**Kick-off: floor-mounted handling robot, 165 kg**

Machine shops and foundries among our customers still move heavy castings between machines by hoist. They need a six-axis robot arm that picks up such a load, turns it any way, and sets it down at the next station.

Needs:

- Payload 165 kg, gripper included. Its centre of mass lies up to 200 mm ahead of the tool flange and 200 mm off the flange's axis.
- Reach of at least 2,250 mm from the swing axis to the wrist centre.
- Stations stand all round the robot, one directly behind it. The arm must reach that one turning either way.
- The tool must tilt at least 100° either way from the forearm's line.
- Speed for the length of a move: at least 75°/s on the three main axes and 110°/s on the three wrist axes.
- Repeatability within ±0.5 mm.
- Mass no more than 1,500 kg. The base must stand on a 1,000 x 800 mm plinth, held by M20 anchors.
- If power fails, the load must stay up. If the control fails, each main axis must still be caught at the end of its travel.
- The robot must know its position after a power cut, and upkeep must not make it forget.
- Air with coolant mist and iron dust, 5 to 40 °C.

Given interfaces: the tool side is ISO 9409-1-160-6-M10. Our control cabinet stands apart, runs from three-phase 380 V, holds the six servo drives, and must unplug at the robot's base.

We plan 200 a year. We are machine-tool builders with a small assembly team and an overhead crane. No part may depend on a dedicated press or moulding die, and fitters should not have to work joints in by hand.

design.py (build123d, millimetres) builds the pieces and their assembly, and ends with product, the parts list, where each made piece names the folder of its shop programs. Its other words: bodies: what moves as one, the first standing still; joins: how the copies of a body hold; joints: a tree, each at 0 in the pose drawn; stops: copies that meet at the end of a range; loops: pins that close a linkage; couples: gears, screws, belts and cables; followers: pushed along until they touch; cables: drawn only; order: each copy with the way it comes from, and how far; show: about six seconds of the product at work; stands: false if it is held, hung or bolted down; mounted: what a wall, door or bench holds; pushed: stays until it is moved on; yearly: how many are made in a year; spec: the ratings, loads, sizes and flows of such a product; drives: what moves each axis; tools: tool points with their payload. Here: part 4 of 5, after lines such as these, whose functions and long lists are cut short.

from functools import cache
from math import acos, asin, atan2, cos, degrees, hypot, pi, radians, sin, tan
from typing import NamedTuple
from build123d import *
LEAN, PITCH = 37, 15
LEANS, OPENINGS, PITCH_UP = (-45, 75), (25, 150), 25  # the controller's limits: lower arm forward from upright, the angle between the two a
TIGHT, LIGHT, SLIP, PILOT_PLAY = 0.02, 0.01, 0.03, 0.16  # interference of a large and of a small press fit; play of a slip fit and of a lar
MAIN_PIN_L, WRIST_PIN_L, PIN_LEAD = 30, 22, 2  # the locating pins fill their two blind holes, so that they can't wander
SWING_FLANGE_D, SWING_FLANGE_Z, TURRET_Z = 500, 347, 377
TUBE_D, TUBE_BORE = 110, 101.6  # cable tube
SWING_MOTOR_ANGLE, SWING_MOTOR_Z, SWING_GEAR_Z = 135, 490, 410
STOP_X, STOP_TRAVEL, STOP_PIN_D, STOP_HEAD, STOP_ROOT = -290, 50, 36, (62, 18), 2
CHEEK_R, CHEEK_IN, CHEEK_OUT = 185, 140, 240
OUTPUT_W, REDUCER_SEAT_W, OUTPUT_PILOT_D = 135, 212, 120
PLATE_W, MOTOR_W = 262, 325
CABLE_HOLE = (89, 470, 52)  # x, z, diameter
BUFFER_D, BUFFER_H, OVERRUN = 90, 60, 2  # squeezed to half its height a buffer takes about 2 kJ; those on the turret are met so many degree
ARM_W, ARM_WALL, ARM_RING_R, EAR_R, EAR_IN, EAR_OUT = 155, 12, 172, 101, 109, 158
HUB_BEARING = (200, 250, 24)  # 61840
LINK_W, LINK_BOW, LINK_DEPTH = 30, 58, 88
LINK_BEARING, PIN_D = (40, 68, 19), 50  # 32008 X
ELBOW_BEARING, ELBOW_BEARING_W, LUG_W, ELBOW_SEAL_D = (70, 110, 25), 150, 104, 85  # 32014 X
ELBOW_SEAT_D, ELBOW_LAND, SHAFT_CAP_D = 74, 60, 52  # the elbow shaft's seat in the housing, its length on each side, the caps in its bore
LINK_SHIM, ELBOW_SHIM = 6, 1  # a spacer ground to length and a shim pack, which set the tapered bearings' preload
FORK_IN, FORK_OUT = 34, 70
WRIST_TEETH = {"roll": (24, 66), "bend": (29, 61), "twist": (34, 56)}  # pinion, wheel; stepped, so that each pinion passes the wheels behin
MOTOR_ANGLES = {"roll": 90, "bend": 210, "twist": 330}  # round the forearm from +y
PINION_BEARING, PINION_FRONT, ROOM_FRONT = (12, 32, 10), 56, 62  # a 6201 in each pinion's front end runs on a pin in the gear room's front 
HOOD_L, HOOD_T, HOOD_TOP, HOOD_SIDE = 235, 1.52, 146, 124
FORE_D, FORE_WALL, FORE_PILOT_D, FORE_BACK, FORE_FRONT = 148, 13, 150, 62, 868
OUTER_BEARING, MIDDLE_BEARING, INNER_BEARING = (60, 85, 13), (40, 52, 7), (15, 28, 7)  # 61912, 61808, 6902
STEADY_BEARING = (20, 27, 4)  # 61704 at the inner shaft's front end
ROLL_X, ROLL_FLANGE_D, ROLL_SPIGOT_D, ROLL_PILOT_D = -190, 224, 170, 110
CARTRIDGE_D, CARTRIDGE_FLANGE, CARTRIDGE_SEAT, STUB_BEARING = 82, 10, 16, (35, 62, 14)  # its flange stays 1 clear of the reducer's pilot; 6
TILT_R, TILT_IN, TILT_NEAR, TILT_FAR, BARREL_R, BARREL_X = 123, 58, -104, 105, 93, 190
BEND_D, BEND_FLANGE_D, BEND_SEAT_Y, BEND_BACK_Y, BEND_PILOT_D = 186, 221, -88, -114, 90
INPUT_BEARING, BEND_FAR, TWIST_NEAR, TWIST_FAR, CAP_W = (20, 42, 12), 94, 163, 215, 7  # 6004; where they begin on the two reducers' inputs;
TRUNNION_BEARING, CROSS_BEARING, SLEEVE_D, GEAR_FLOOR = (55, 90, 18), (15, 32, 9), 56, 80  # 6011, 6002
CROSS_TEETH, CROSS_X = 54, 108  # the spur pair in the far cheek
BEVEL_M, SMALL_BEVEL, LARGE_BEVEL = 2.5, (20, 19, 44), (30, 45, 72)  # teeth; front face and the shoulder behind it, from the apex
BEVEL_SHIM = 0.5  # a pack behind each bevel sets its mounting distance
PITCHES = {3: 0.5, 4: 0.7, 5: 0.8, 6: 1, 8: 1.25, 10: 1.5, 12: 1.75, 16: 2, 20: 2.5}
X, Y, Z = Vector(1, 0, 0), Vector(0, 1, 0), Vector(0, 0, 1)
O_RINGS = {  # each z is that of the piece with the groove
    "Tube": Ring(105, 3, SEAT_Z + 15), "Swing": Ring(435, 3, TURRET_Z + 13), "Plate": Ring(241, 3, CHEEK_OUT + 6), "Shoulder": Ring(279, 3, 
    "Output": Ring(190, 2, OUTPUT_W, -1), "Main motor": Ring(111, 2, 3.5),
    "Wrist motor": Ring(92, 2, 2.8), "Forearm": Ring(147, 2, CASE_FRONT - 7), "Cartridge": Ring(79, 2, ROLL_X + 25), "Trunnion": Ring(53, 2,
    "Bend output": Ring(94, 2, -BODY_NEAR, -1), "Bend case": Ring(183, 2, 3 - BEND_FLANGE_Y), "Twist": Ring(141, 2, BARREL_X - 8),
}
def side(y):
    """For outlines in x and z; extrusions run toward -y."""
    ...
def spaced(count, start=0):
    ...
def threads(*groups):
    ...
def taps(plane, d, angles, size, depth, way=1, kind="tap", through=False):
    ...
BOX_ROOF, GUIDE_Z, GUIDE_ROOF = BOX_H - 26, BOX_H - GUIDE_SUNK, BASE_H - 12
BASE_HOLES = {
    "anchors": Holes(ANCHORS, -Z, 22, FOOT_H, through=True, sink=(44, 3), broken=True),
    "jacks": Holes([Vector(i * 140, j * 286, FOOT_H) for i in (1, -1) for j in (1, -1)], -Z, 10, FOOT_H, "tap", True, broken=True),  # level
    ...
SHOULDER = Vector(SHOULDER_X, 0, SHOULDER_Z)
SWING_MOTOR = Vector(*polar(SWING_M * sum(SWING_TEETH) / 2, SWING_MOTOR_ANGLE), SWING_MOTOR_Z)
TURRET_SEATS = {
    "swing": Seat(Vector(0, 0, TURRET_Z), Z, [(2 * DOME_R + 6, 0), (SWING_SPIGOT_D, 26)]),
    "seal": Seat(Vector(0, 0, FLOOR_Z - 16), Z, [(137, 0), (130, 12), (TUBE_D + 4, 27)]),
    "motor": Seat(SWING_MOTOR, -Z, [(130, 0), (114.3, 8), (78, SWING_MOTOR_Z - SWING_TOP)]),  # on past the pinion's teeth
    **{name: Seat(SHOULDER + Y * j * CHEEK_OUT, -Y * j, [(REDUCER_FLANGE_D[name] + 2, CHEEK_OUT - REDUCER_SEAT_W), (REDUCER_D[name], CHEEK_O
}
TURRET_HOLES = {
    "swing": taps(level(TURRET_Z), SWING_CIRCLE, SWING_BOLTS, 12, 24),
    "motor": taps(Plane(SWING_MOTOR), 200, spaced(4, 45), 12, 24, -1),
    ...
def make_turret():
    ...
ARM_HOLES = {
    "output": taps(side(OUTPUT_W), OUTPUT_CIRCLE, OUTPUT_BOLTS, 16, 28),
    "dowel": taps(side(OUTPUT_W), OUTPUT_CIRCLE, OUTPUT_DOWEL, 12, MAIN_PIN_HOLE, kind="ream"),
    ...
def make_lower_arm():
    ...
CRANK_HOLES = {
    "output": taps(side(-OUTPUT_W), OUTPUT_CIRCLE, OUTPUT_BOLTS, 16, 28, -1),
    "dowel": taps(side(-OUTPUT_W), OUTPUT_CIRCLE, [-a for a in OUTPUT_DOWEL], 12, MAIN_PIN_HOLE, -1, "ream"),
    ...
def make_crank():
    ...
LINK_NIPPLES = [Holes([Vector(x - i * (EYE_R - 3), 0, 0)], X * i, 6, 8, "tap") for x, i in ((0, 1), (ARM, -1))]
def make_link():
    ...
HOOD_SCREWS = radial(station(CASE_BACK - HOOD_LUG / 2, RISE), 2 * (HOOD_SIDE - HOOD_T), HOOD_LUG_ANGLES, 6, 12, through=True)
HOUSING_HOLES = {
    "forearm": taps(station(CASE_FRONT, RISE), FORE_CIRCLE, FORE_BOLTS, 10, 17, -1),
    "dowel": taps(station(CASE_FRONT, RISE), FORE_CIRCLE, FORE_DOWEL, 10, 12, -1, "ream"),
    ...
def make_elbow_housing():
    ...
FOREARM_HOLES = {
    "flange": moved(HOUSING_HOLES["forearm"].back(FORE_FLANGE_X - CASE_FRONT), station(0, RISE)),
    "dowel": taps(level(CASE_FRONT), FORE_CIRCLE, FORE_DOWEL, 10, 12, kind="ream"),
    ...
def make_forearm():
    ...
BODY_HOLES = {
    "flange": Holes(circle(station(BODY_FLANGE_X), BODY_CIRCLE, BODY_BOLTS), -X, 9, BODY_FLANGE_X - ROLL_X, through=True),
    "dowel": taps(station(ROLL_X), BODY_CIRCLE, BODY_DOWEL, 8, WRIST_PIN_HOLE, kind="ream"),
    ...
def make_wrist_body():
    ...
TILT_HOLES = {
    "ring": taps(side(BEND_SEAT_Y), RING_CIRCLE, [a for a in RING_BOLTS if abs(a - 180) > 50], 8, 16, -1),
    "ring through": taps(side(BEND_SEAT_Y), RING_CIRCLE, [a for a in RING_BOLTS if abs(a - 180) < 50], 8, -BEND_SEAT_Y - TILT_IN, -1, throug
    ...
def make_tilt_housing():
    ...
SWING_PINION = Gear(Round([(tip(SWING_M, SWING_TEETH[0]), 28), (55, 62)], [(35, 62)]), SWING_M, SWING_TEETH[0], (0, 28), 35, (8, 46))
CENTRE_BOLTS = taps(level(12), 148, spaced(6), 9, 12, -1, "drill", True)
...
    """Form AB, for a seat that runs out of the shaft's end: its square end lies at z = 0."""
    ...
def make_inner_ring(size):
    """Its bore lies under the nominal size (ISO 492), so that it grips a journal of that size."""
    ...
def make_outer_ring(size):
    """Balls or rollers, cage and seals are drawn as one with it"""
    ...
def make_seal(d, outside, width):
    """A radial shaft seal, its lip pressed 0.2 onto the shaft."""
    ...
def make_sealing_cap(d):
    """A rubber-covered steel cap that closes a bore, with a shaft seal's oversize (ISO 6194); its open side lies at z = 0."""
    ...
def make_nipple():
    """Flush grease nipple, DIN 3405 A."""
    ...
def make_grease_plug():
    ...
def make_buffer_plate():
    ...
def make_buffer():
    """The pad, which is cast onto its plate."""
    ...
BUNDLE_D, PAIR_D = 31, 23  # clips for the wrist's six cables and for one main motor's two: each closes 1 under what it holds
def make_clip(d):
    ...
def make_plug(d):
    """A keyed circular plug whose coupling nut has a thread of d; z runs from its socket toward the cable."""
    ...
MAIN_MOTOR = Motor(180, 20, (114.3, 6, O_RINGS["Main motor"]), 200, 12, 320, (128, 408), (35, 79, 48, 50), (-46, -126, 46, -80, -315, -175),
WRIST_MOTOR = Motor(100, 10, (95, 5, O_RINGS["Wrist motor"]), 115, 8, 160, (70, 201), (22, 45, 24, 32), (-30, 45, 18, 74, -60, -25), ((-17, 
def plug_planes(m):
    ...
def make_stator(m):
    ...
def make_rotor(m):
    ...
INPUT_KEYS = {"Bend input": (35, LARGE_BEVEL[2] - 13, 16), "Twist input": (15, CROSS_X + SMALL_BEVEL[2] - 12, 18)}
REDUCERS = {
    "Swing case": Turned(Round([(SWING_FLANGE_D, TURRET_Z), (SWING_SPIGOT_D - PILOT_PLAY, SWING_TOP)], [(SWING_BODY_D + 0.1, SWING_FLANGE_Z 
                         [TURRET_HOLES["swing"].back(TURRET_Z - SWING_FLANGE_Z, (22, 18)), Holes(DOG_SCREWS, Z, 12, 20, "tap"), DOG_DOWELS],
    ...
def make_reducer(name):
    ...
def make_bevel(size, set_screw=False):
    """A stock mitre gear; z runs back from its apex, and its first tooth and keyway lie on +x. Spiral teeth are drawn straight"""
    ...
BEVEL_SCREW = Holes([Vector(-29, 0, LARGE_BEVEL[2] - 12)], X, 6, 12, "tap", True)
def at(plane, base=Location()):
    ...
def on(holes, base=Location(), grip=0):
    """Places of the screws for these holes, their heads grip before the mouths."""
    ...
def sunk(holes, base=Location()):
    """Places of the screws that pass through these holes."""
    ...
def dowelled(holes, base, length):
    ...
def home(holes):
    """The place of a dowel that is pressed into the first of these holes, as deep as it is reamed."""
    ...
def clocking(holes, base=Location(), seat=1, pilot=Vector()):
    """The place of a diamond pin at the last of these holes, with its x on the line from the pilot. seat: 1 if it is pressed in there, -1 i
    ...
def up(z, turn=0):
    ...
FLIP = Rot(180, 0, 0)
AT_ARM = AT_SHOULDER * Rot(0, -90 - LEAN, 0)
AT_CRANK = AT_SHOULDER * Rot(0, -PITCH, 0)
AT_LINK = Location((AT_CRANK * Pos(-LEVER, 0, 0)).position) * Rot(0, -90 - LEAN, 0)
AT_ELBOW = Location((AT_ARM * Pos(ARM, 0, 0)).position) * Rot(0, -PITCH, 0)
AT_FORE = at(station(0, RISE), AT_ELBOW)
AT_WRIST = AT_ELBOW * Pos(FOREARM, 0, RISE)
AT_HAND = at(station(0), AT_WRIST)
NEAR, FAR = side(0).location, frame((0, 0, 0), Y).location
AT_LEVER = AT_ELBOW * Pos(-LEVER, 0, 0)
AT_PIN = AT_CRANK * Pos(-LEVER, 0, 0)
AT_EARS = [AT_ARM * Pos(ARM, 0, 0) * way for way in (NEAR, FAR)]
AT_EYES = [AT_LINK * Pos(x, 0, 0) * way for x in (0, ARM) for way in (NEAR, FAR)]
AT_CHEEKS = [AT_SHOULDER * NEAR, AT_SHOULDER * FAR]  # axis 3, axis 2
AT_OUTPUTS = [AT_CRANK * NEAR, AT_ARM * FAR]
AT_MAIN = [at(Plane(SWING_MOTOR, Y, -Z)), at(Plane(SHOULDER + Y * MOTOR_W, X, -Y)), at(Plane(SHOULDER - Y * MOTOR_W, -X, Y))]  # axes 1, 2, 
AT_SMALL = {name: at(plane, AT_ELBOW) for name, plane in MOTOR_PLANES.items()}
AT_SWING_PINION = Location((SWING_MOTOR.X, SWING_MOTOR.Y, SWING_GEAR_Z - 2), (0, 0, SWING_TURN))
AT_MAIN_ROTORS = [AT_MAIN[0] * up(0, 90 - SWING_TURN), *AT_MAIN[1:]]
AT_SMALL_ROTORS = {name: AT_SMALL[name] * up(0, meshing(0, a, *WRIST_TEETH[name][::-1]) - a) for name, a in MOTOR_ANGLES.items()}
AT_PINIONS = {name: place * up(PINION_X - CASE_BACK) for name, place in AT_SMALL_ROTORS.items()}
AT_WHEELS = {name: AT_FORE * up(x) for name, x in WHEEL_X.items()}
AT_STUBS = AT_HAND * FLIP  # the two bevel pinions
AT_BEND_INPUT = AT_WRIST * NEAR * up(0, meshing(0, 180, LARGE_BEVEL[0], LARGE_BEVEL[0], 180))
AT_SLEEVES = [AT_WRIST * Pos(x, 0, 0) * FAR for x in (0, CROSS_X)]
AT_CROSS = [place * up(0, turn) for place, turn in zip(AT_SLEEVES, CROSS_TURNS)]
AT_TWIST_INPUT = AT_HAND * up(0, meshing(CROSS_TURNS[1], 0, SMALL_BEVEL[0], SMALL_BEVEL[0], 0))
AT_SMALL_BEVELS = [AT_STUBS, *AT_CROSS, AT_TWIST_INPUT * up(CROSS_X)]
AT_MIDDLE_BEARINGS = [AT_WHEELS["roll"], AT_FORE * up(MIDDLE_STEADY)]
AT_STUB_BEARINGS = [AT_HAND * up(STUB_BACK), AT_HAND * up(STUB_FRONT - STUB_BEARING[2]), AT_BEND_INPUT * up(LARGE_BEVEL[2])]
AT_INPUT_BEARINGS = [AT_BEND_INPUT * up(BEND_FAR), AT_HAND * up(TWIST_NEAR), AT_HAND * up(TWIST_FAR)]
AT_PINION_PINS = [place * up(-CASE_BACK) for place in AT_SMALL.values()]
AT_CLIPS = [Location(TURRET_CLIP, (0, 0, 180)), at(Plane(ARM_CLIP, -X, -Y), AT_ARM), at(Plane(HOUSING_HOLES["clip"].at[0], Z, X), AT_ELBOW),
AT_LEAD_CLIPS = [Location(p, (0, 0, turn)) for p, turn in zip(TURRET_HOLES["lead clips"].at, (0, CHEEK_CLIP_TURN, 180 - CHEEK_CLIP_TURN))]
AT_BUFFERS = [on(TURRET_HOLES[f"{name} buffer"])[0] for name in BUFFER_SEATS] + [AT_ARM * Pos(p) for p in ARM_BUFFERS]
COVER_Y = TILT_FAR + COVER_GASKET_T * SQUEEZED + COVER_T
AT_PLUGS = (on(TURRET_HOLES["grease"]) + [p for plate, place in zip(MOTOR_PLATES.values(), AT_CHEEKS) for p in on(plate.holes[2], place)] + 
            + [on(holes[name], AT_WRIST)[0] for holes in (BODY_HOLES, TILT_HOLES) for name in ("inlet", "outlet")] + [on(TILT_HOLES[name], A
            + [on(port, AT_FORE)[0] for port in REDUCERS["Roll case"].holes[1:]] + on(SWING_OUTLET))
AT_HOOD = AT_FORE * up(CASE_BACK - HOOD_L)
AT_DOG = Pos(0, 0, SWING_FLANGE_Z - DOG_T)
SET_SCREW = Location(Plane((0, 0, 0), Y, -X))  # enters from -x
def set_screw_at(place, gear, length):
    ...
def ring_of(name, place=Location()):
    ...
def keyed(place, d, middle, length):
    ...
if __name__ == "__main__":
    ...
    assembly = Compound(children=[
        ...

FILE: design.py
        *[p * make_screw(8, 20) for p in sunk(CENTRE_BOLTS, up(SWING_GEAR_Z))],  # Centre gear screw
        AT_DOG * make_stop_dog(),  # Stop dog-1
        *[p * make_screw(12, 30) for p in on(REDUCERS["Swing case"].holes[1], grip=DOG_T)],  # Dog screw
        *[home(pair) * make_pin(12 + LIGHT, MAIN_PIN_L, PIN_LEAD) for pair in (BASE_HOLES["guide dowels"], DOG_DOWELS)],  # Stop dowel
        make_turret(),  # Turret-1
        up(TURRET_SEATS["seal"].at.Z + 12) * FLIP * make_seal(TUBE_D, 130, 12),  # Tube seal-1
        AT_SWING_PINION * make_swing_pinion(),  # Swing pinion-1
        set_screw_at(AT_SWING_PINION, SWING_PINION, 10) * make_set_screw(8, 10),  # Swing set screw-1
        *[p * make_stator(MAIN_MOTOR) for p in AT_MAIN],  # Main stator
        *[p * make_rotor(MAIN_MOTOR) for p in AT_MAIN_ROTORS],  # Main rotor
        *[ring_of("Main motor", p) for p in AT_MAIN],  # Main motor O-ring
        *[p * make_screw(12, 40) for m in AT_MAIN for p in on(taps(Plane.XY, MAIN_MOTOR.bolt_circle, spaced(4, 45), 12, 24), m, MAIN_MOTOR.flange)],  # Main motor screw
        *[at(plug_planes(MAIN_MOTOR)[0], m) * make_plug(MAIN_MOTOR.sockets[0][2]) for m in AT_MAIN],  # Main power plug
        *[at(plug_planes(MAIN_MOTOR)[1], m) * make_plug(MAIN_MOTOR.sockets[1][2]) for m in AT_MAIN],  # Main encoder plug
        AT_CHEEKS[1] * make_reducer("Shoulder case"),  # Shoulder case-1
        AT_OUTPUTS[1] * make_reducer("Shoulder output"),  # Shoulder output-1
        AT_CHEEKS[1] * make_reducer("Shoulder input"),  # Shoulder input-1
        ring_of("Shoulder", AT_CHEEKS[1]),  # Shoulder O-ring-1
        AT_CHEEKS[0] * make_reducer("Elbow case"),  # Elbow case-1
        AT_OUTPUTS[0] * make_reducer("Elbow output"),  # Elbow output-1
        AT_CHEEKS[0] * up(0, 180) * make_reducer("Elbow input"),  # Elbow input-1
        ring_of("Plate", AT_CHEEKS[0]),  # Plate O-ring-1
        *[ring_of("Output", p) for p in AT_OUTPUTS],  # Output O-ring
        *[p * make_screw(16, 120) for o in AT_OUTPUTS for p in sunk(REDUCERS["Shoulder output"].holes[0], o)],  # Output screw
        AT_CHEEKS[0] * make_motor_plate(),  # Motor plate-1
        AT_CHEEKS[1] * make_shoulder_plate(),  # Shoulder plate-1
        *[p * make_screw(12, 70) for plate, c in zip(MOTOR_PLATES.values(), AT_CHEEKS) for p in sunk(plate.holes[0], c)],  # Plate screw
        *[p * make_grease_plug() for p in AT_PLUGS],  # Grease plug
        *[p * make_buffer() for p in AT_BUFFERS],  # Buffer
        *[p * make_buffer_plate() for p in AT_BUFFERS],  # Buffer plate
        *[p * make_clip(BUNDLE_D) for p in AT_CLIPS],  # Harness clip
        *[p * make_clip(PAIR_D) for p in AT_LEAD_CLIPS],  # Lead clip
        *[p * up(3) * make_screw(6, 12) for p in AT_CLIPS + AT_LEAD_CLIPS],  # Clip screw
        *[Pos(CABLE_HOLE[0], 0, CABLE_HOLE[1]) * way * up(CHEEK_OUT - 34) * make_washer(42, CABLE_HOLE[2] + 1, 20) for way in (NEAR, FAR)],  # Grommet
        AT_ARM * make_lower_arm(),  # Lower arm-1
        at(side(-ARM_W), AT_ARM) * make_name_plate(),  # Name plate-1
        *[p * make_button_screw(5, 10) for p in on(ARM_HOLES["plate"], AT_ARM, NAME_T)],  # Name plate screw
        on(ARM_HOLES["near boss"], AT_ARM)[0] * make_button_cap(),  # Arm cap-1
        on(ARM_HOLES["near boss"], AT_ARM, 6)[0] * make_screw(10, 20),  # Arm cap screw-1
        AT_CRANK * make_crank(),  # Crank-1
        AT_CHEEKS[0] * up(OUTPUT_W - HUB_BEARING[2]) * make_inner_ring(HUB_BEARING),  # Hub bearing inner-1
        AT_CHEEKS[0] * up(OUTPUT_W - HUB_BEARING[2]) * make_outer_ring(HUB_BEARING),  # Hub bearing outer-1
        AT_PIN * FAR * make_lower_pin(),  # Lower pin-1
        *[p * make_screw(8, 20) for p in sunk(LOWER_PIN.holes[1], AT_PIN * FAR)],  # Pin flange screw
        AT_PIN * FAR * make_lower_cap(),  # Lower pin cap-1
        AT_PIN * FAR * up(PIN_IN + 5) * make_screw(10, 30),  # Lower pin screw-1
        AT_LINK * make_link(),  # Link-1
        *[p * up(LINK_SHIM / 2) * make_inner_ring(LINK_BEARING) for p in AT_EYES],  # Link bearing inner
        *[p * up(LINK_SHIM / 2) * make_outer_ring(LINK_BEARING) for p in AT_EYES],  # Link bearing outer
        *[p * make_link_spacer() for p in AT_EYES[::2]],  # Link spacer
        *[on(h, p)[0] * make_nipple() for h, p in [(h, AT_LINK) for h in LINK_NIPPLES] + [(ELBOW_CAP.holes[1], p) for p in AT_EARS]],  # Grease nipple
        *[p * up(LINK_W - 0.5) * FLIP * make_seal(PIN_D, LINK_BEARING[1], 7) for p in AT_EYES],  # Link seal
        AT_LEVER * FAR * make_upper_pin(),  # Upper pin-1
        AT_LEVER * FAR * make_upper_bush(),  # Upper pin bush-1
        AT_LEVER * FAR * up(FORK_OUT - 12) * make_screw(12, 40),  # Upper pin screw-1
        AT_LEVER * Pos(-PIN_D / 2 - 20, -52, 0) * SET_SCREW * make_set_screw(8, 20),  # Pin set screw-1
        AT_ELBOW * FAR * make_elbow_shaft(),  # Elbow shaft-1
        *[p * up(ELBOW_BEARING_W - CAP_W - 1) * make_sealing_cap(SHAFT_CAP_D) for p in AT_EARS],  # Shaft cap
        *[p * make_elbow_spacer() for p in AT_EARS],  # Elbow spacer
        *[p * up(EAR_IN + 2) * make_seal(ELBOW_SEAL_D, ELBOW_BEARING[1], 12) for p in AT_EARS],  # Elbow seal
        *[p * up(ELBOW_BEARING_W - ELBOW_BEARING[2]) * make_inner_ring(ELBOW_BEARING) for p in AT_EARS],  # Elbow bearing inner
        *[p * up(ELBOW_BEARING_W - ELBOW_BEARING[2]) * make_outer_ring(ELBOW_BEARING) for p in AT_EARS],  # Elbow bearing outer
        *[p * up(ELBOW_BEARING_W) * make_washer(90, 109.8, ELBOW_SHIM) for p in AT_EARS],  # Elbow shim
        *[p * make_elbow_cap() for p in AT_EARS],  # Elbow cap
        *[p * make_screw(8, 16) for e in AT_EARS for p in sunk(ELBOW_CAP.holes[0], e)],  # Elbow cap screw
        AT_ELBOW * make_elbow_housing(),  # Elbow housing-1
        *[p * make_stator(WRIST_MOTOR) for p in AT_SMALL.values()],  # Wrist stator
        *[p * make_rotor(WRIST_MOTOR) for p in AT_SMALL_ROTORS.values()],  # Wrist rotor
        *[ring_of("Wrist motor", p) for p in AT_SMALL.values()],  # Wrist motor O-ring
        *[p * make_screw(8, 20) for p in on(HOUSING_HOLES["motors"], AT_ELBOW, WRIST_MOTOR.flange)],  # Wrist motor screw
        *[at(plug_planes(WRIST_MOTOR)[0], m) * make_plug(WRIST_MOTOR.sockets[0][2]) for m in AT_SMALL.values()],  # Wrist power plug
        *[at(plug_planes(WRIST_MOTOR)[1], m) * make_plug(WRIST_MOTOR.sockets[1][2]) for m in AT_SMALL.values()],  # Wrist encoder plug
        AT_PINIONS["roll"] * make_roll_pinion(),  # Roll pinion-1
        AT_PINIONS["bend"] * make_bend_pinion(),  # Bend pinion-1
        AT_PINIONS["twist"] * make_twist_pinion(),  # Twist pinion-1
        *[set_screw_at(AT_PINIONS[n], wrist_pinion(n), 8) * make_set_screw(6, 8) for n in MOTOR_ANGLES],  # Pinion set screw
        *[p * make_pinion_pin() for p in AT_PINION_PINS],  # Pinion pin
        *[p * up(PINION_FRONT - PINION_BEARING[2]) * make_inner_ring(PINION_BEARING) for p in AT_PINION_PINS],  # Pinion bearing inner
        *[p * up(PINION_FRONT - PINION_BEARING[2]) * make_outer_ring(PINION_BEARING) for p in AT_PINION_PINS],  # Pinion bearing outer
        AT_WHEELS["roll"] * make_roll_wheel(),  # Roll wheel-1
        AT_WHEELS["bend"] * make_bend_wheel(),  # Bend wheel-1
        AT_WHEELS["twist"] * make_twist_wheel(),  # Twist wheel-1
        *[set_screw_at(AT_WHEELS[n], wrist_wheel(n), 8) * make_set_screw(6, 8) for n in MOTOR_ANGLES],  # Wheel set screw
        *[p * up(-8) * make_pin(6, 16, 0.6) for p in on(HOUSING_HOLES["posts"], AT_ELBOW)],  # Post stud
        *[p * make_hood_post() for p in on(HOUSING_HOLES["posts"], AT_ELBOW)],  # Hood post
        AT_HOOD * make_hood(),  # Hood-1
        *[p * make_button_screw(6, 10) for p in on(HOUSING_HOLES["posts"], AT_ELBOW, HOOD_L) + [on(h, AT_ELBOW, HOOD_T)[0] for h in HOOD_SCREWS]],  # Hood screw
        AT_FORE * make_forearm(),  # Forearm-1
        ring_of("Forearm", AT_FORE),  # Forearm O-ring-1
        *[p * make_screw(10, 35) for p in sunk(FOREARM_HOLES["flange"], AT_FORE)],  # Forearm screw
        dowelled(HOUSING_HOLES["dowel"], AT_ELBOW, 20)[0] * make_pin(10, 20),  # Forearm dowel-1
        AT_FORE * up(FORE_BACK - RETAINER_T) * make_retainer(),  # Bearing retainer-1
        *[p * make_button_screw(5, 16) for p in on(FOREARM_HOLES["retainer"], AT_FORE, RETAINER_T)],  # Retainer screw
        AT_FORE * make_outer_tube(),  # Outer tube-1
        AT_FORE * make_middle_tube(),  # Middle tube-1
        AT_FORE * make_inner_shaft(),  # Inner shaft-1
        AT_FORE * up(FORE_BACK) * make_inner_ring(OUTER_BEARING),  # Outer tube bearing inner-1
        AT_FORE * up(FORE_BACK) * make_outer_ring(OUTER_BEARING),  # Outer tube bearing outer-1
        *[p * make_inner_ring(MIDDLE_BEARING) for p in AT_MIDDLE_BEARINGS],  # Middle tube bearing inner
        *[p * make_outer_ring(MIDDLE_BEARING) for p in AT_MIDDLE_BEARINGS],  # Middle tube bearing outer
        AT_FORE * up(INNER_STEADY) * make_inner_ring(STEADY_BEARING),  # Steady bearing inner-1
        AT_FORE * up(INNER_STEADY) * make_outer_ring(STEADY_BEARING),  # Steady bearing outer-1
        *[p * make_inner_ring(INNER_BEARING) for p in (AT_WHEELS["bend"], AT_HAND * up(TWIST_HEAD), AT_HAND * up(TWIST_FRONT - 7))],  # Shaft bearing inner
        *[p * make_outer_ring(INNER_BEARING) for p in (AT_WHEELS["bend"], AT_HAND * up(TWIST_HEAD), AT_HAND * up(TWIST_FRONT - 7))],  # Shaft bearing outer
        keyed(AT_FORE, *OUTER_TUBE.keys[0]),  # Roll wheel key-1
        keyed(AT_FORE, *OUTER_TUBE.keys[1]),  # Roll input key-1
        keyed(AT_FORE, *MIDDLE_TUBE.keys[0]),  # Bend wheel key-1
        keyed(AT_FORE, *INNER_SHAFT.keys[0]),  # Twist wheel key-1
        *[keyed(AT_HAND, *BEND_STUB.keys[0]), keyed(AT_BEND_INPUT, *INPUT_KEYS["Bend input"])],  # Bend bevel key
        *[keyed(AT_HAND, *TWIST_STUB.keys[0]), *(keyed(p, *CROSS_SHAFT.keys[0]) for p in AT_CROSS), keyed(AT_TWIST_INPUT, *INPUT_KEYS["Twist input"])],  # Bevel key
        *[p * up(CROSS_SHAFT.shape.end) * make_end_key(15, 16) for p in AT_CROSS],  # Cross gear key
        AT_FORE * make_reducer("Roll case"),  # Roll case-1
        AT_FORE * make_reducer("Roll output"),  # Roll output-1
        AT_FORE * make_reducer("Roll input"),  # Roll input-1
        *[p * make_screw(8, 50) for p in sunk(REDUCERS["Roll case"].holes[0], AT_FORE)],  # Roll screw
        AT_WRIST * make_wrist_body(),  # Wrist body-1
        *[p * make_screw(8, 30) for p in sunk(BODY_HOLES["flange"], AT_WRIST)],  # Wrist body screw
        *[p * make_diamond_pin(8, WRIST_PIN_L, 1.5) for p in (clocking(BODY_HOLES["dowel"], AT_WRIST), clocking(BODY_HOLES["key dowel"], AT_WRIST, -1), clocking(TOOL_FLANGE.holes[3], AT_HAND, -1))],  # Wrist dowel
        AT_HAND * make_cartridge(),  # Cartridge-1
        ring_of("Cartridge", AT_HAND),  # Cartridge O-ring-1
        *[p * make_screw(5, 12) for p in sunk(CARTRIDGE.holes[0], AT_HAND)],  # Cartridge screw
        AT_HAND * make_bend_stub(),  # Bend stub-1
        AT_HAND * make_twist_stub(),  # Twist stub-1
        AT_HAND * make_stub_spacer(),  # Stub spacer-1
        *[p * make_inner_ring(STUB_BEARING) for p in AT_STUB_BEARINGS],  # Stub bearing inner
        *[p * make_outer_ring(STUB_BEARING) for p in AT_STUB_BEARINGS],  # Stub bearing outer
        *[p * make_inner_ring(INPUT_BEARING) for p in AT_INPUT_BEARINGS],  # Input bearing inner
        *[p * make_outer_ring(INPUT_BEARING) for p in AT_INPUT_BEARINGS],  # Input bearing outer
        *[p * up(INPUT_BEARING[2] + 0.5) * make_sealing_cap(INPUT_BEARING[1]) for p in AT_INPUT_BEARINGS[::2]],  # Input cap
        *[p * up(LARGE_BEVEL[2] - BEVEL_SHIM) * make_washer(35.1, 45, BEVEL_SHIM) for p in (AT_STUBS, AT_BEND_INPUT)],  # Bend shim
        *[p * up(SMALL_BEVEL[2] - BEVEL_SHIM) * make_washer(15.1, 21, BEVEL_SHIM) for p in AT_SMALL_BEVELS],  # Twist shim
        AT_STUBS * make_bevel(LARGE_BEVEL, True),  # Bend bevel pinion-1
        AT_STUBS * Pos(-35 / 2 - 8, 0, BEVEL_SCREW.at[0].Z) * SET_SCREW * make_set_screw(6, 8),  # Bevel set screw-1
        AT_BEND_INPUT * make_bevel(LARGE_BEVEL),  # Bend bevel wheel-1
        AT_BEND_INPUT * up(LARGE_BEVEL[1] - 4) * make_washer(13.5, 44, 4),  # Bend washer-1
        AT_BEND_INPUT * up(LARGE_BEVEL[1] - 4) * FLIP * make_screw(12, 25),  # Bend end screw-1
        *[p * make_bevel(SMALL_BEVEL) for p in AT_SMALL_BEVELS],  # Twist bevel
        *[p * FLIP * make_washer(6.4, 18, 1.6) for p in [b * up(SMALL_BEVEL[1]) for b in AT_SMALL_BEVELS] + [c * up(CROSS_END) * FLIP for c in AT_CROSS]],  # End washer

        *[p * FLIP * up(1.6) * make_screw(6, 12) for p in [b * up(SMALL_BEVEL[1]) for b in AT_SMALL_BEVELS] + [c * up(CROSS_END) * FLIP for c in AT_CROSS]],  # End screw
        AT_WRIST * make_tilt_housing(),  # Tilt housing-1
        AT_WRIST * NEAR * make_reducer("Bend case"),  # Bend case-1
        AT_WRIST * NEAR * make_reducer("Bend output"),  # Bend output-1
        AT_BEND_INPUT * make_reducer("Bend input"),  # Bend input-1
        ring_of("Bend output", AT_WRIST * NEAR),  # Bend output O-ring-1
        ring_of("Bend case", AT_WRIST * NEAR),  # Bend case O-ring-1
        AT_WRIST * NEAR * make_wrist_ring(),  # Wrist ring-1
        AT_WRIST * NEAR * up(-BEND_BACK_Y - 1.5) * FLIP * make_seal(150, 175, 7),  # Wrist seal-1
        *[p * make_screw(8, 35) for p in sunk(WRIST_RING.holes[0], AT_WRIST * NEAR)],  # Ring screw
        AT_WRIST * NEAR * make_wrist_cap(),  # Wrist cap-1
        *[p * make_screw(10, 80) for p in sunk(WRIST_CAP.holes[0], AT_WRIST * NEAR)],  # Wrist cap screw
        AT_SLEEVES[0] * make_trunnion(),  # Trunnion-1
        ring_of("Trunnion", AT_SLEEVES[0]),  # Trunnion O-ring-1
        *[p * make_screw(5, 10) for p in sunk(TRUNNION.holes[0], AT_SLEEVES[0])],  # Trunnion screw
        AT_SLEEVES[0] * up(TRUNNION_X) * make_inner_ring(TRUNNION_BEARING),  # Trunnion bearing inner-1
        AT_SLEEVES[0] * up(TRUNNION_X) * make_outer_ring(TRUNNION_BEARING),  # Trunnion bearing outer-1
        AT_SLEEVES[1] * make_bevel_sleeve(),  # Bevel sleeve-1
        *[p * make_screw(5, 12) for p in sunk(BEVEL_SLEEVE.holes[0], AT_SLEEVES[1])],  # Sleeve screw
        *[p * make_cross_shaft() for p in AT_CROSS],  # Cross shaft
        *[p * make_cross_spacer() for p in AT_CROSS],  # Cross spacer
        *[p * up(z) * make_inner_ring(CROSS_BEARING) for p in AT_SLEEVES for z in (SMALL_BEVEL[2], GEAR_FLOOR - CROSS_BEARING[2])],  # Cross bearing inner
        *[p * up(z) * make_outer_ring(CROSS_BEARING) for p in AT_SLEEVES for z in (SMALL_BEVEL[2], GEAR_FLOOR - CROSS_BEARING[2])],  # Cross bearing outer
        *[p * up(GEAR_FLOOR) * make_cross_gear() for p in AT_CROSS],  # Cross gear
        at(side(TILT_FAR + COVER_GASKET_T), AT_WRIST) * make_cover_gasket(),  # Cover gasket-1
        at(side(COVER_Y), AT_WRIST) * make_gear_cover(),  # Gear cover-1
        *[p * make_screw(5, 12) for p in on(TILT_HOLES["cover"], AT_WRIST, COVER_Y - TILT_FAR)],  # Cover screw
        AT_HAND * make_reducer("Twist case"),  # Twist case-1
        AT_HAND * make_reducer("Twist output"),  # Twist output-1
        AT_TWIST_INPUT * make_reducer("Twist input"),  # Twist input-1
        ring_of("Twist", AT_HAND),  # Twist O-ring-1
        *[p * make_screw(8, 30) for p in sunk(REDUCERS["Twist case"].holes[0], AT_HAND)],  # Twist screw
        AT_HAND * make_tool_flange(),  # Tool flange-1
        *[p * make_screw(10, 25) for p in sunk(TOOL_FLANGE.holes[0], AT_HAND)],  # Flange screw
    ])


# ================================================================ the product
ORANGE, BLACK = "#e8822c paint", "#2b2b2d paint"
IRON, GEAR_STEEL, ALLOY, C45, ALUMINIUM, SHEET = "ductile iron", "case-hardening steel 16MnCr5", "alloy steel 42CrMo4", "steel C45", "aluminium 6061-T6", "mild steel S235"


def made(name, material, finish, *holes):
    return {name: {"folder": name.lower().replace(" ", "_"), "material": material, "finish": finish, **({"threads": threads(*holes)} if threads(*holes) else {})}}


def bought(name, what, finish="steel", grams=None, *holes, **more):
    return {name: {"bought": what, "finish": finish, **({"grams": grams} if grams else {}), **({"threads": threads(*holes)} if threads(*holes) else {}), **more}}


def standard(sizes):
    return {name: {"bought": size, "finish": "blackened steel"} for name, size in sizes.items()}


def bearing(name, what, grams=None):
    return {**bought(f"{name} inner", what, "steel", grams and round(0.25 * grams)), **bought(f"{name} outer", what, "steel", grams and round(0.75 * grams))}


def reducer(name, what, finishes, grams):
    parts = [f"{name} {part}" for part in ("case", "output", "input")]
    return {k: v for part, finish, mass in zip(parts, finishes, grams) for k, v in bought(part, what, finish, mass, *REDUCERS[part].holes, material="steel").items()}


def stud(d, length):
    return [{"male": True, "d": d, "pitch": PITCHES[d], "from": [0, 0, 0], "to": [0, 0, -length]}]


def couplings(motor):
    return [{"male": True, "d": d, "pitch": 1, "from": p.origin, "to": p.offset(d / 2).origin} for p, (_, _, d) in zip(plug_planes(motor), motor.sockets)]


def plug(name, what, grams, motor, kind):
    d = motor.sockets[kind][2]
    return bought(name, f"keyed circular plug M{d}, {what}", BLACK, grams, threads=[{"male": False, "d": d, "pitch": 1, "from": [0, 0, 0], "to": [0, 0, d / 2]}])


def many(name, last, first=1):
    return [f"{name}-{k}" for k in range(first, last + 1)]


def one(*names):
    return [f"{name}-1" for name in names]


def point(place, *p):
    return (place * Pos(*p)).position


def way(place, v=Z):
    return point(place, *v) - place.position


MAIN_NAME = "AC servo motor 380 V 7.5 kW, 36 N m at 2000 rpm, 3000 rpm at most, 180 flange, spigot grooved for an O-ring, with thermal protector, 24 V brake of 72 N m and 17-bit absolute encoder"
WRIST_NAME = "AC servo motor 380 V 2 kW, 6.4 N m, 5000 rpm at most, 100 flange, spigot grooved for an O-ring, with thermal protector, 24 V brake of 12 N m and 17-bit absolute encoder"
BUFFER_NAME = f"stop buffer {BUFFER_D} x {BUFFER_H}, polyurethane 95 Shore A on a steel plate with M12 stud"
PIECES = {
    **made("Base", "cast iron", BLACK, *BASE_HOLES.values()), **made("Turret", IRON, ORANGE, *TURRET_HOLES.values()), **made("Lower arm", IRON, ORANGE, *ARM_HOLES.values()),
    **made("Crank", IRON, ORANGE, *CRANK_HOLES.values()), **made("Link", IRON, ORANGE, *LINK_NIPPLES), **made("Elbow housing", IRON, ORANGE, *HOUSING_HOLES.values()),
    **made("Forearm", "aluminium A356", ORANGE, *FOREARM_HOLES.values()), **made("Wrist body", IRON, ORANGE, *BODY_HOLES.values()), **made("Tilt housing", IRON, ORANGE, *TILT_HOLES.values()),
    **made("Motor plate", IRON, BLACK, *MOTOR_PLATES["near"].holes), **made("Shoulder plate", IRON, BLACK, *MOTOR_PLATES["far"].holes),
    **made("Cable tube", C45, "zinc steel"), **made("Stop guide", C45, "blackened steel"), **made("Stop pin", "structural steel S355", "blackened steel"),
    **made("Stop dog", "wear steel 450 HB", BLACK), **made("Connector plate", SHEET, BLACK, *CONNECTOR_HOLES), **made("Gasket", "rubber NBR", "black rubber"),
    **made("Battery board", "FR4", "green plastic"), **made("Name plate", SHEET, BLACK), **made("Arm cap", ALUMINIUM, BLACK), **made("Elbow cap", ALUMINIUM, BLACK, *ELBOW_CAP.holes),
    **made("Battery lid", SHEET, BLACK, LID_HOLES), **made("Lid gasket", "rubber NBR", "black rubber"),
    **made("Link spacer", C45, "steel"), **made("Cross spacer", C45, "steel"), **made("Stub spacer", C45, "steel"), **made("Pinion pin", ALLOY, "steel"),
    **made("Elbow shaft", ALLOY, "steel"), **made("Elbow spacer", C45, "steel"), **made("Upper pin", ALLOY, "blackened steel", *UPPER_PIN.holes), **made("Upper pin bush", ALLOY, "blackened steel"),
    **made("Lower pin", ALLOY, "blackened steel", *LOWER_PIN.holes), **made("Lower pin cap", ALLOY, "blackened steel"), **made("Hood", SHEET, BLACK), **made("Hood post", ALUMINIUM, BLACK, *HOOD_POST.holes),
    **made("Bearing retainer", SHEET, "zinc steel"), **made("Outer tube", C45, "steel"), **made("Middle tube", C45, "steel"), **made("Inner shaft", ALLOY, "steel"),
    **made("Bend stub", ALLOY, "steel"), **made("Twist stub", ALLOY, "steel", *TWIST_STUB.holes), **made("Cross shaft", ALLOY, "steel", *CROSS_SHAFT.holes),
    **made("Cartridge", C45, "steel"), **made("Trunnion", C45, "steel"), **made("Bevel sleeve", C45, "steel"), **made("Wrist ring", C45, ORANGE), **made("Wrist cap", C45, ORANGE),
    **made("Gear cover", SHEET, ORANGE), **made("Cover gasket", "rubber NBR", "black rubber"), **made("Tool flange", ALLOY, "blackened steel", *TOOL_FLANGE.holes),
    **made("Swing pinion", GEAR_STEEL, "steel", *SWING_PINION.holes()), **made("Centre gear", GEAR_STEEL, "steel"), **made("Cross gear", GEAR_STEEL, "steel"),
    **{k: v for n in MOTOR_ANGLES for kind, gear in (("pinion", wrist_pinion(n)), ("wheel", wrist_wheel(n))) for k, v in made(f"{n.title()} {kind}", GEAR_STEEL, "steel", *gear.holes()).items()},
    **made("Clamp block", ALUMINIUM, "aluminium", *CLAMP_TAPS), **made("Clamp jaw", SHEET, "zinc steel"),
    **bought("Main stator", MAIN_NAME, BLACK, 27000, material="aluminium", threads=couplings(MAIN_MOTOR)), **bought("Main rotor", MAIN_NAME, "steel", 8000),
    **bought("Wrist stator", WRIST_NAME, BLACK, 5200, material="aluminium", threads=couplings(WRIST_MOTOR)), **bought("Wrist rotor", WRIST_NAME, "steel", 1400),
    **reducer("Swing", "hollow cycloidal reducer RV-C type, 500 flange, 37.34:1, 4900 N m, with main bearings, seals and grease outlet", (ORANGE, BLACK, "steel"), (30000, 82000, 5000)),
    **reducer("Shoulder", "cycloidal reducer RV-500N type, 325 flange, 192.75:1, 4900 N m rated, 12250 peak, with main bearings, seal and input gear", ("steel",) * 3, (12000, 43700, 1500)),
    **reducer("Elbow", "cycloidal reducer RV-380N type, 294 flange, 185:1, 3724 N m rated, 9310 peak, with main bearings, seal and input gear", ("steel",) * 3, (13000, 29500, 1500)),
    **reducer("Roll", "hollow cycloidal reducer, 224 flange, 81:1, 1000 N m, with main and input bearings, seals and grease ports", (BLACK, BLACK, "steel"), (7000, 7500, 700)),
    **reducer("Bend", "cycloidal reducer RV-125N type, 221 flange, 102.17:1, 1225 N m, with main bearings and seal, its carrier bored for the input gear's bearings", ("steel",) * 3, (4500, 8200, 400)),
    **reducer("Twist", "cycloidal reducer RV-60N type, 184 flange, 81:1, 600 N m, with main bearings and seal, its carrier bored for the input gear's bearings", (ORANGE, "blackened steel", "steel"), (2800, 5900, 200)),
    **bought("Bend bevel pinion", "mitre gear m2.5 z30, hardened and ground, bore 35 with keyway and set screw hole", "steel", 560, BEVEL_SCREW),
    **bought("Bend bevel wheel", "mitre gear m2.5 z30, hardened and ground, bore 35 with keyway", "steel", 560), **bought("Twist bevel", "mitre gear m2.5 z20, hardened and ground, bore 15 with keyway", "steel", 180),
    **bearing("Hub bearing", "ball bearing 61840-2RS 200x250x24", 2700), **bearing("Link bearing", "tapered roller bearing 32008 X 40x68x19", 270), **bearing("Elbow bearing", "tapered roller bearing 32014 X 70x110x25", 840),
    **bearing("Outer tube bearing", "ball bearing 61912-2RS C3 60x85x13", 200), **bearing("Middle tube bearing", "ball bearing 61808-2RS C3 40x52x7", 34), **bearing("Stub bearing", "ball bearing 6007-2RS C3 35x62x14", 160),
    **bearing("Trunnion bearing", "ball bearing 6011-2RS C3 55x90x18", 390), **bearing("Shaft bearing", "ball bearing 6902-2RS C3 15x28x7", 16), **bearing("Cross bearing", "ball bearing 6002-2RS C3 15x32x9", 30),
    **bearing("Steady bearing", "ball bearing 61704-2RS C3 20x27x4", 6), **bearing("Input bearing", "ball bearing 6004 C3 20x42x12", 69), **bearing("Pinion bearing", "ball bearing 6201-2RS C3 12x32x10", 37),
    **{k: v for name, d in (("Input", INPUT_BEARING[1]), ("Shaft", SHAFT_CAP_D)) for k, v in bought(f"{name} cap", f"sealing cap {d}x{CAP_W} NBR", "black rubber", material="rubber NBR").items()},
    **{k: v for name, size in (("Tube", "110x130x12"), ("Link", "50x68x7"), ("Elbow", "85x110x12"), ("Wrist", "150x175x7")) for k, v in bought(f"{name} seal", f"radial shaft seal {size} NBR", "black rubber", material="rubber NBR").items()},
    **{k: v for name, ring in O_RINGS.items() for k, v in bought(f"{name} O-ring", f"ORING {ring.bore}x{ring.cord}", "black rubber", material="rubber NBR").items()},
    **bought("Bend shim", "pack of shim rings DIN 988 35x45"), **bought("Twist shim", "pack of shim rings DIN 988 15x21"), **bought("Elbow shim", "pack of shim rings DIN 988 90x110"),
    **bought("Grommet", "slit cable grommet for a 52 hole, 20 long", "black rubber", material="rubber NBR"), **bought("Tube bush", "slit cable bush for 4 inch tube", "black rubber", material="rubber NBR"),
    **{k: v for name, size in (("Roll wheel", "8x7x16"), ("Roll input", "8x7x16"), ("Bend wheel", "8x7x16"), ("Twist wheel", "5x5x20"), ("Bend bevel", "10x8x16"), ("Bevel", "5x5x18"))
       for k, v in bought(f"{name} key", f"parallel key DIN 6885 A {size}").items()},
    **bought("Cross gear key", "parallel key DIN 6885 AB 5x5x16"),
    **bought("Power socket", "Han 24 B bulkhead socket with grip frame, modular, 9 x 40 A and 9 x 16 A for six motors, 12 x 10 A for their brakes, earth by its frame", "grey paint", 520, material="aluminium"),
    **bought("Signal socket", "Han 24 B bulkhead socket with grip frame, 64 poles 10 A, for six encoders and thermal protectors", "grey paint", 420, material="aluminium"),
    **plug("Main power plug", "4 x 46 A power and 2 brake contacts", 190, MAIN_MOTOR, 0), **plug("Main encoder plug", "12 poles", 80, MAIN_MOTOR, 1),
    **plug("Wrist power plug", "4 x 20 A power and 2 brake contacts", 55, WRIST_MOTOR, 0), **plug("Wrist encoder plug", "8 poles", 22, WRIST_MOTOR, 1),
    **bought("Grease plug", "screw plug M10 with bonded seal", "zinc steel", threads=stud(10, 8)),
    **bought("Grease nipple", "flush grease nipple DIN 3405 A M6", "blackened steel", threads=stud(6, 5.5)),
    **bought("Buffer", BUFFER_NAME, "black plastic", 420, material="TPU"), **bought("Buffer plate", BUFFER_NAME, "zinc steel", 220, threads=stud(12, 20), material="steel"),
    **bought("Harness clip", f"lined pipe clip DIN 3016, {BUNDLE_D}", "zinc steel", 25), **bought("Lead clip", f"lined pipe clip DIN 3016, {PAIR_D}", "zinc steel", 20),
    **bought("End washer", "large washer ISO 7093 M6"), **bought("Bend washer", "large washer ISO 7094 M12"),
    **bought("Board spacer", "hexagon spacer M3 x 10, male and female", "brass", 2, threads=stud(3, 4) + [{"male": False, "d": 3, "pitch": 0.5, "from": [0, 0, 10], "to": [0, 0, 2]}]),
    **bought("Clamp post", f"steel hexagon spacer M5 x {POST_L}, male and female", "zinc steel", 20, threads=stud(5, POST_STUD) + threads(POST_TAP)),
    **bought("Post stud", "threaded stud M6 x 16", threads=[{"male": True, "d": 6, "pitch": 1, "from": [0, 0, 0], "to": [0, 0, 16]}]),
    # Cap screws are of class 12.9. Screws, studs and set screws go in with thread locker, which isn't listed as a join
    **standard({f"{name} screw": f"ISO4762 M{size}" for name, size in {
        "Tube": "6x16", "Guide": "12x40", "Socket": "4x8", "Lid": "4x10", "Earth": "6x16", "Base earth": "6x10", "Base": "16x60", "Turret": "12x30", "Centre gear": "8x20", "Dog": "12x30", "Main motor": "12x40", "Output": "16x120", "Plate": "12x70",
        "Clip": "6x12", "Clamp": "5x25", "Arm cap": "10x20", "Pin flange": "8x20", "Lower pin": "10x30", "Upper pin": "12x40", "Elbow cap": "8x16", "Wrist motor": "8x20", "Forearm": "10x35", "Roll": "8x50",
        "Wrist body": "8x30", "Bend end": "12x25", "End": "6x12", "Ring": "8x35", "Wrist cap": "10x80", "Trunnion": "5x10", "Cartridge": "5x12", "Sleeve": "5x12", "Cover": "5x12", "Twist": "8x30", "Flange": "10x25"}.items()}),
    **standard({"Panel screw": "ISO7380 M6x16", "Board screw": "ISO7380 M3x6", "Name plate screw": "ISO7380 M5x10", "Hood screw": "ISO7380 M6x10", "Retainer screw": "ISO7380 M5x16", "Jaw screw": "ISO7380 M5x16", "Earth nut": "ISO4032 M6",
                "Swing set screw": "ISO4026 M8x10", "Pin set screw": "ISO4026 M8x20", "Pinion set screw": "ISO4026 M6x8", "Wheel set screw": "ISO4026 M6x8", "Bevel set screw": "ISO4026 M6x8",
                "Main dowel": "diamond locating pin 12x30, hardened and ground, shank p6, head f7", "Stop dowel": "hardened dowel pin ISO 8734 12x30, m6", "Forearm dowel": "ISO2338 10x20",
                "Wrist dowel": "diamond locating pin 8x22, hardened and ground, shank p6, head f7"}),
}

BODIES = {
    "base": one("Base"),
    "stop pin": one("Stop pin"),
    "turret": one("Turret", "Swing case", "Swing O-ring", "Stop dog", "Tube seal", "Harness clip", "Clip screw") + many("Lead clip", 3) + many("Clip screw", 7, 5) + many("Grommet", 2) + many("Turret screw", 20) + many("Dog screw", 3) + many("Main stator", 3)
    + many("Main motor O-ring", 3) + many("Main motor screw", 12) + many("Main power plug", 3) + many("Main encoder plug", 3) + one("Shoulder case", "Elbow case", "Shoulder O-ring", "Plate O-ring", "Shoulder plate", "Motor plate")
    + many("Plate screw", 44) + many("Grease plug", 6) + many("Buffer", 3) + many("Buffer plate", 3) + ["Stop dowel-2", "Main dowel-4"],
    "centre gear": one("Swing input", "Centre gear") + many("Centre gear screw", 6),
    "swing rotor": one("Main rotor", "Swing pinion", "Swing set screw"),
    "shoulder rotor": ["Main rotor-2", "Shoulder input-1"],
    "elbow rotor": ["Main rotor-3", "Elbow input-1"],
    "lower arm": one("Lower arm", "Name plate", "Arm cap", "Arm cap screw", "Hub bearing outer", "Shoulder output") + ["Output O-ring-2", "Main dowel-3", "Harness clip-2", "Clip screw-2"] + many("Output screw", 24, 13) + many("Name plate screw", 4)
    + many("Elbow seal", 2) + many("Elbow bearing outer", 2) + many("Elbow shim", 2) + many("Elbow cap", 2) + many("Elbow cap screw", 12) + many("Grease nipple", 4, 3) + many("Buffer", 5, 4) + many("Buffer plate", 5, 4),
    "crank": one("Crank", "Elbow output", "Output O-ring", "Link spacer", "Hub bearing inner", "Lower pin", "Lower pin cap", "Lower pin screw") + ["Main dowel-2"] + many("Output screw", 12) + many("Pin flange screw", 4) + many("Link bearing inner", 2),
    "link": one("Link") + many("Link bearing outer", 4) + many("Link seal", 4) + many("Grease nipple", 2),
    "upper arm": one("Elbow housing", "Upper pin", "Upper pin bush", "Upper pin screw", "Pin set screw", "Elbow shaft", "Hood", "Forearm", "Forearm O-ring", "Forearm dowel", "Bearing retainer", "Outer tube bearing outer", "Roll case")
    + ["Link spacer-2"] + many("Harness clip", 4, 3) + many("Clip screw", 4, 3) + many("Wrist motor O-ring", 3) + many("Shaft cap", 2) + many("Pinion pin", 3) + many("Pinion bearing inner", 3)
    + many("Link bearing inner", 4, 3) + many("Elbow spacer", 2) + many("Elbow bearing inner", 2) + many("Wrist stator", 3) + many("Wrist motor screw", 12) + many("Wrist power plug", 3) + many("Wrist encoder plug", 3)
    + many("Post stud", 3) + many("Hood post", 3) + many("Hood screw", 5) + many("Forearm screw", 12) + many("Retainer screw", 4) + many("Roll screw", 12) + many("Grease plug", 11, 7) + many("Grease plug", 19, 18),
    **{f"{n} rotor": [f"Wrist rotor-{k}", f"{n.title()} pinion-1", f"Pinion set screw-{k}", f"Pinion bearing outer-{k}"] for k, n in enumerate(MOTOR_ANGLES, 1)},
    "roll shaft": one("Outer tube", "Roll wheel", "Wheel set screw", "Roll wheel key", "Roll input key", "Roll input", "Outer tube bearing inner") + many("Middle tube bearing outer", 2),
    "bend shaft": one("Middle tube", "Bend wheel", "Bend wheel key", "Shaft bearing outer", "Steady bearing outer") + many("Middle tube bearing inner", 2) + ["Wheel set screw-2"],
    "bend stub": one("Bend stub", "Bend bevel key", "Bend shim", "Bend bevel pinion", "Bevel set screw") + many("Stub bearing inner", 2) + many("Shaft bearing outer", 3, 2),
    "twist shaft": one("Inner shaft", "Twist wheel", "Twist wheel key", "Shaft bearing inner", "Steady bearing inner") + ["Wheel set screw-3"],
    "twist stub": one("Twist stub", "Stub spacer", "Bevel key", "Twist shim", "Twist bevel", "End washer", "End screw") + many("Shaft bearing inner", 3, 2),
    "cross gear": one("Cross gear"),
    "wrist": one("Wrist body", "Roll output", "Cartridge", "Bend output", "Wrist cap", "Trunnion", "Trunnion bearing inner", "Input bearing outer", "Input cap") + many("Wrist body screw", 12) + many("Wrist dowel", 2) + many("Stub bearing outer", 3)
    + many("Wrist cap screw", 9) + many("Trunnion screw", 4) + many("Cartridge screw", 4) + many("Cross bearing outer", 2) + one("Cartridge O-ring", "Trunnion O-ring", "Bend output O-ring") + many("Grease plug", 13, 12),
    "bend input": one("Bend input", "Bend bevel wheel", "Bend washer", "Bend end screw", "Input bearing inner") + ["Stub bearing inner-3", "Bend shim-2", "Bend bevel key-2"],
    "tilt housing": one("Tilt housing", "Bend case", "Wrist ring", "Wrist seal", "Trunnion bearing outer", "Bevel sleeve", "Gear cover", "Twist case") + many("Ring screw", 12) + many("Sleeve screw", 4)
    + many("Cross bearing outer", 4, 3) + many("Cover screw", 8) + many("Twist screw", 12) + one("Bend case O-ring", "Twist O-ring", "Cover gasket") + many("Grease plug", 17, 14),
    **{f"cross shaft {k}": [f"Cross shaft-{k}", f"Cross spacer-{k}", *many("Cross gear", k, 2), f"Cross gear key-{k}", f"Bevel key-{k + 1}", f"Twist shim-{k + 1}", f"Twist bevel-{k + 1}",
                            *(f"End {part}-{k + n}" for part in ("washer", "screw") for n in (1, 4)), *many("Cross bearing inner", 2 * k, 2 * k - 1)] for k in (1, 2)},
    "twist input": ["Twist input-1", "Bevel key-4", "Twist shim-4", "Twist bevel-4", "End washer-4", "End screw-4"] + many("Input bearing inner", 3, 2),
    "flange": one("Tool flange", "Twist output") + ["Wrist dowel-3", "Input cap-2"] + many("Input bearing outer", 3, 2) + many("Flange screw", 8),
}


def seated(name, *seats):
    """The copies of a piece, each with the copy that it sits in or on."""
    return [(f"{name}-{k}", seat) for k, seat in enumerate(seats, 1)]


# Each ball bearing is pressed by one ring only. The outer rings below slide in, and set in retaining compound where the clamped stacks leave them.
PRESSED = [
    ("Tube seal-1", "Turret-1"), *seated("Main dowel", *one("Base", "Crank", "Lower arm", "Swing case", "Base")), ("Forearm dowel-1", "Elbow housing-1"), *seated("Stop dowel", *one("Base", "Swing case")),
    *seated("Wrist dowel", *one("Wrist body", "Bend output", "Twist output")), ("Hub bearing inner-1", "Crank-1"), ("Tube bush-1", "Cable tube-1"), *seated("Grommet", *one("Turret") * 2),
    *seated("Link bearing outer", *one("Link") * 4), *seated("Link seal", *one("Link") * 4), *seated("Elbow bearing outer", *one("Lower arm") * 2), *seated("Elbow seal", *one("Lower arm") * 2),
    ("Elbow shaft-1", "Elbow housing-1"), *seated("Elbow bearing inner", *one("Elbow shaft") * 2), *seated("Shaft cap", *one("Elbow shaft") * 2),
    *seated("Pinion pin", *one("Elbow housing") * 3), *seated("Pinion bearing outer", *one("Roll pinion", "Bend pinion", "Twist pinion")),
    ("Outer tube bearing inner-1", "Outer tube-1"), *seated("Middle tube bearing inner", *one("Middle tube") * 2), ("Steady bearing inner-1", "Inner shaft-1"),
    *seated("Shaft bearing inner", *one("Inner shaft", "Twist stub", "Twist stub")), *seated("Stub bearing inner", *one("Bend stub", "Bend stub", "Bend input")),
    *seated("Cross bearing inner", *sorted(many("Cross shaft", 2) * 2)), *seated("Input bearing inner", *one("Bend input", "Twist input", "Twist input")),
    *seated("Input cap", *one("Bend output", "Twist output")), ("Trunnion bearing inner-1", "Trunnion-1"), ("Wrist seal-1", "Wrist ring-1"),
]
RETAINED = [
    *seated("Middle tube bearing outer", *one("Outer tube") * 2), ("Steady bearing outer-1", "Middle tube-1"), *seated("Shaft bearing outer", *one("Middle tube", "Bend stub", "Bend stub")),
    *seated("Stub bearing outer", *one("Cartridge", "Cartridge", "Bend output")), *seated("Cross bearing outer", *one("Trunnion", "Trunnion", "Bevel sleeve", "Bevel sleeve")),
    *seated("Input bearing outer", *one("Bend output", "Twist output", "Twist output")), ("Trunnion bearing outer-1", "Tilt housing-1"), ("Hub bearing outer-1", "Lower arm-1"),
]
BONDED_PADS = seated("Buffer", *many("Buffer plate", 5))  # each buffer comes bonded to its plate
HANGING_BUSH = [("Tube bush-2", "Cable tube-1")]  # set in with cyanoacrylate, so that the leads can't draw it down


def hinge(name, base, body, place, axis, limits=None, **more):
    return {"name": name, "type": "hinge", "on": base, "moves": body, "at": place, "axis": axis, **({"range": limits} if limits else {}), **more}


AXES = ("swing", "shoulder", "elbow", "roll", "bend", "twist")


def braked(axis):
    """The other five axes stand still."""
    return {name: 0 for name in AXES if name != axis}


OPENING = 90 - LEAN + PITCH
FORWARD, UPWARD, ALONG_ARM, WRIST_CENTRE = way(AT_ELBOW, X), way(AT_ELBOW), way(AT_ARM, X), AT_WRIST.position
JOINTS = [
    hinge("swing", "base", "turret", Z * TURRET_Z, Z, [-180, 180]),
    hinge("shoulder", "turret", "lower arm", SHOULDER + Y * 190, Y, [LEAN + limit for limit in LEANS], after=braked("shoulder")),
    # Motor 3 sets the forearm's angle to the floor, through crank and link; the axis is listed as the angle between the two arms
    hinge("elbow", "lower arm", "upper arm", AT_ELBOW.position, Y, [OPENING - limit for limit in OPENINGS[::-1]], after={**braked("elbow"), "shoulder": LEAN + 35}),
    hinge("crank", "turret", "crank", SHOULDER - Y * 190, Y),
    hinge("link pivot", "crank", "link", AT_PIN.position, Y),
    hinge("roll", "upper arm", "wrist", point(AT_HAND, 0, 0, ROLL_X - 30), FORWARD, [-360, 360], after=braked("roll")),
    hinge("bend", "wrist", "tilt housing", WRIST_CENTRE, Y, [-120, 120], after=braked("bend")),
    hinge("twist", "tilt housing", "flange", point(AT_HAND, 0, 0, BARREL_X), FORWARD, [-360, 360], after=braked("twist")),
    hinge("centre gear", "turret", "centre gear", Z * TURRET_Z, Z),
    hinge("swing rotor", "turret", "swing rotor", SWING_MOTOR + Z * 20, Z),
    hinge("shoulder rotor", "turret", "shoulder rotor", SHOULDER + Y * (MOTOR_W + 20), Y),
    hinge("elbow rotor", "turret", "elbow rotor", SHOULDER - Y * (MOTOR_W + 20), Y),
    *(hinge(f"{n} rotor", "upper arm", f"{n} rotor", point(place, 0, 0, -15), FORWARD) for n, place in AT_SMALL.items()),
    hinge("roll shaft", "upper arm", "roll shaft", point(AT_FORE, 0, 0, FORE_BACK + 6), FORWARD),
    hinge("bend shaft", "upper arm", "bend shaft", point(AT_WHEELS["roll"], 0, 0, 3), FORWARD),
    hinge("twist shaft", "upper arm", "twist shaft", point(AT_WHEELS["bend"], 0, 0, 3), FORWARD),
    hinge("bend stub", "wrist", "bend stub", point(AT_HAND, 0, 0, STUB_FRONT - 7), FORWARD),
    hinge("twist stub", "wrist", "twist stub", point(AT_HAND, 0, 0, TWIST_FRONT - 3), FORWARD),
    hinge("cross gear", "tilt housing", "cross gear", point(AT_WRIST, 0, GEAR_FLOOR + 8, 0), Y),
    hinge("bend input", "tilt housing", "bend input", point(AT_WRIST, 0, -80, 0), Y),
    hinge("cross shaft 1", "wrist", "cross shaft 1", point(AT_WRIST, 0, 60, 0), Y),
    hinge("cross shaft 2", "tilt housing", "cross shaft 2", point(AT_WRIST, CROSS_X, 60, 0), Y),
    hinge("twist input", "tilt housing", "twist input", point(AT_HAND, 0, 0, 175), FORWARD),
    {"name": "stop pin", "type": "slide", "on": "base", "moves": "stop pin", "at": [STOP_X, 0, GUIDE_Z + 15], "axis": Y, "range": [-STOP_TRAVEL, STOP_TRAVEL]},
]


def couple(follows, drive, ratio, first, second, **more):
    return {"follows": follows, "drive": drive, "ratio": ratio, "between": [first, second], **more}

WRIST_STEP = {name: wheel / pinion for name, (pinion, wheel) in WRIST_TEETH.items()}
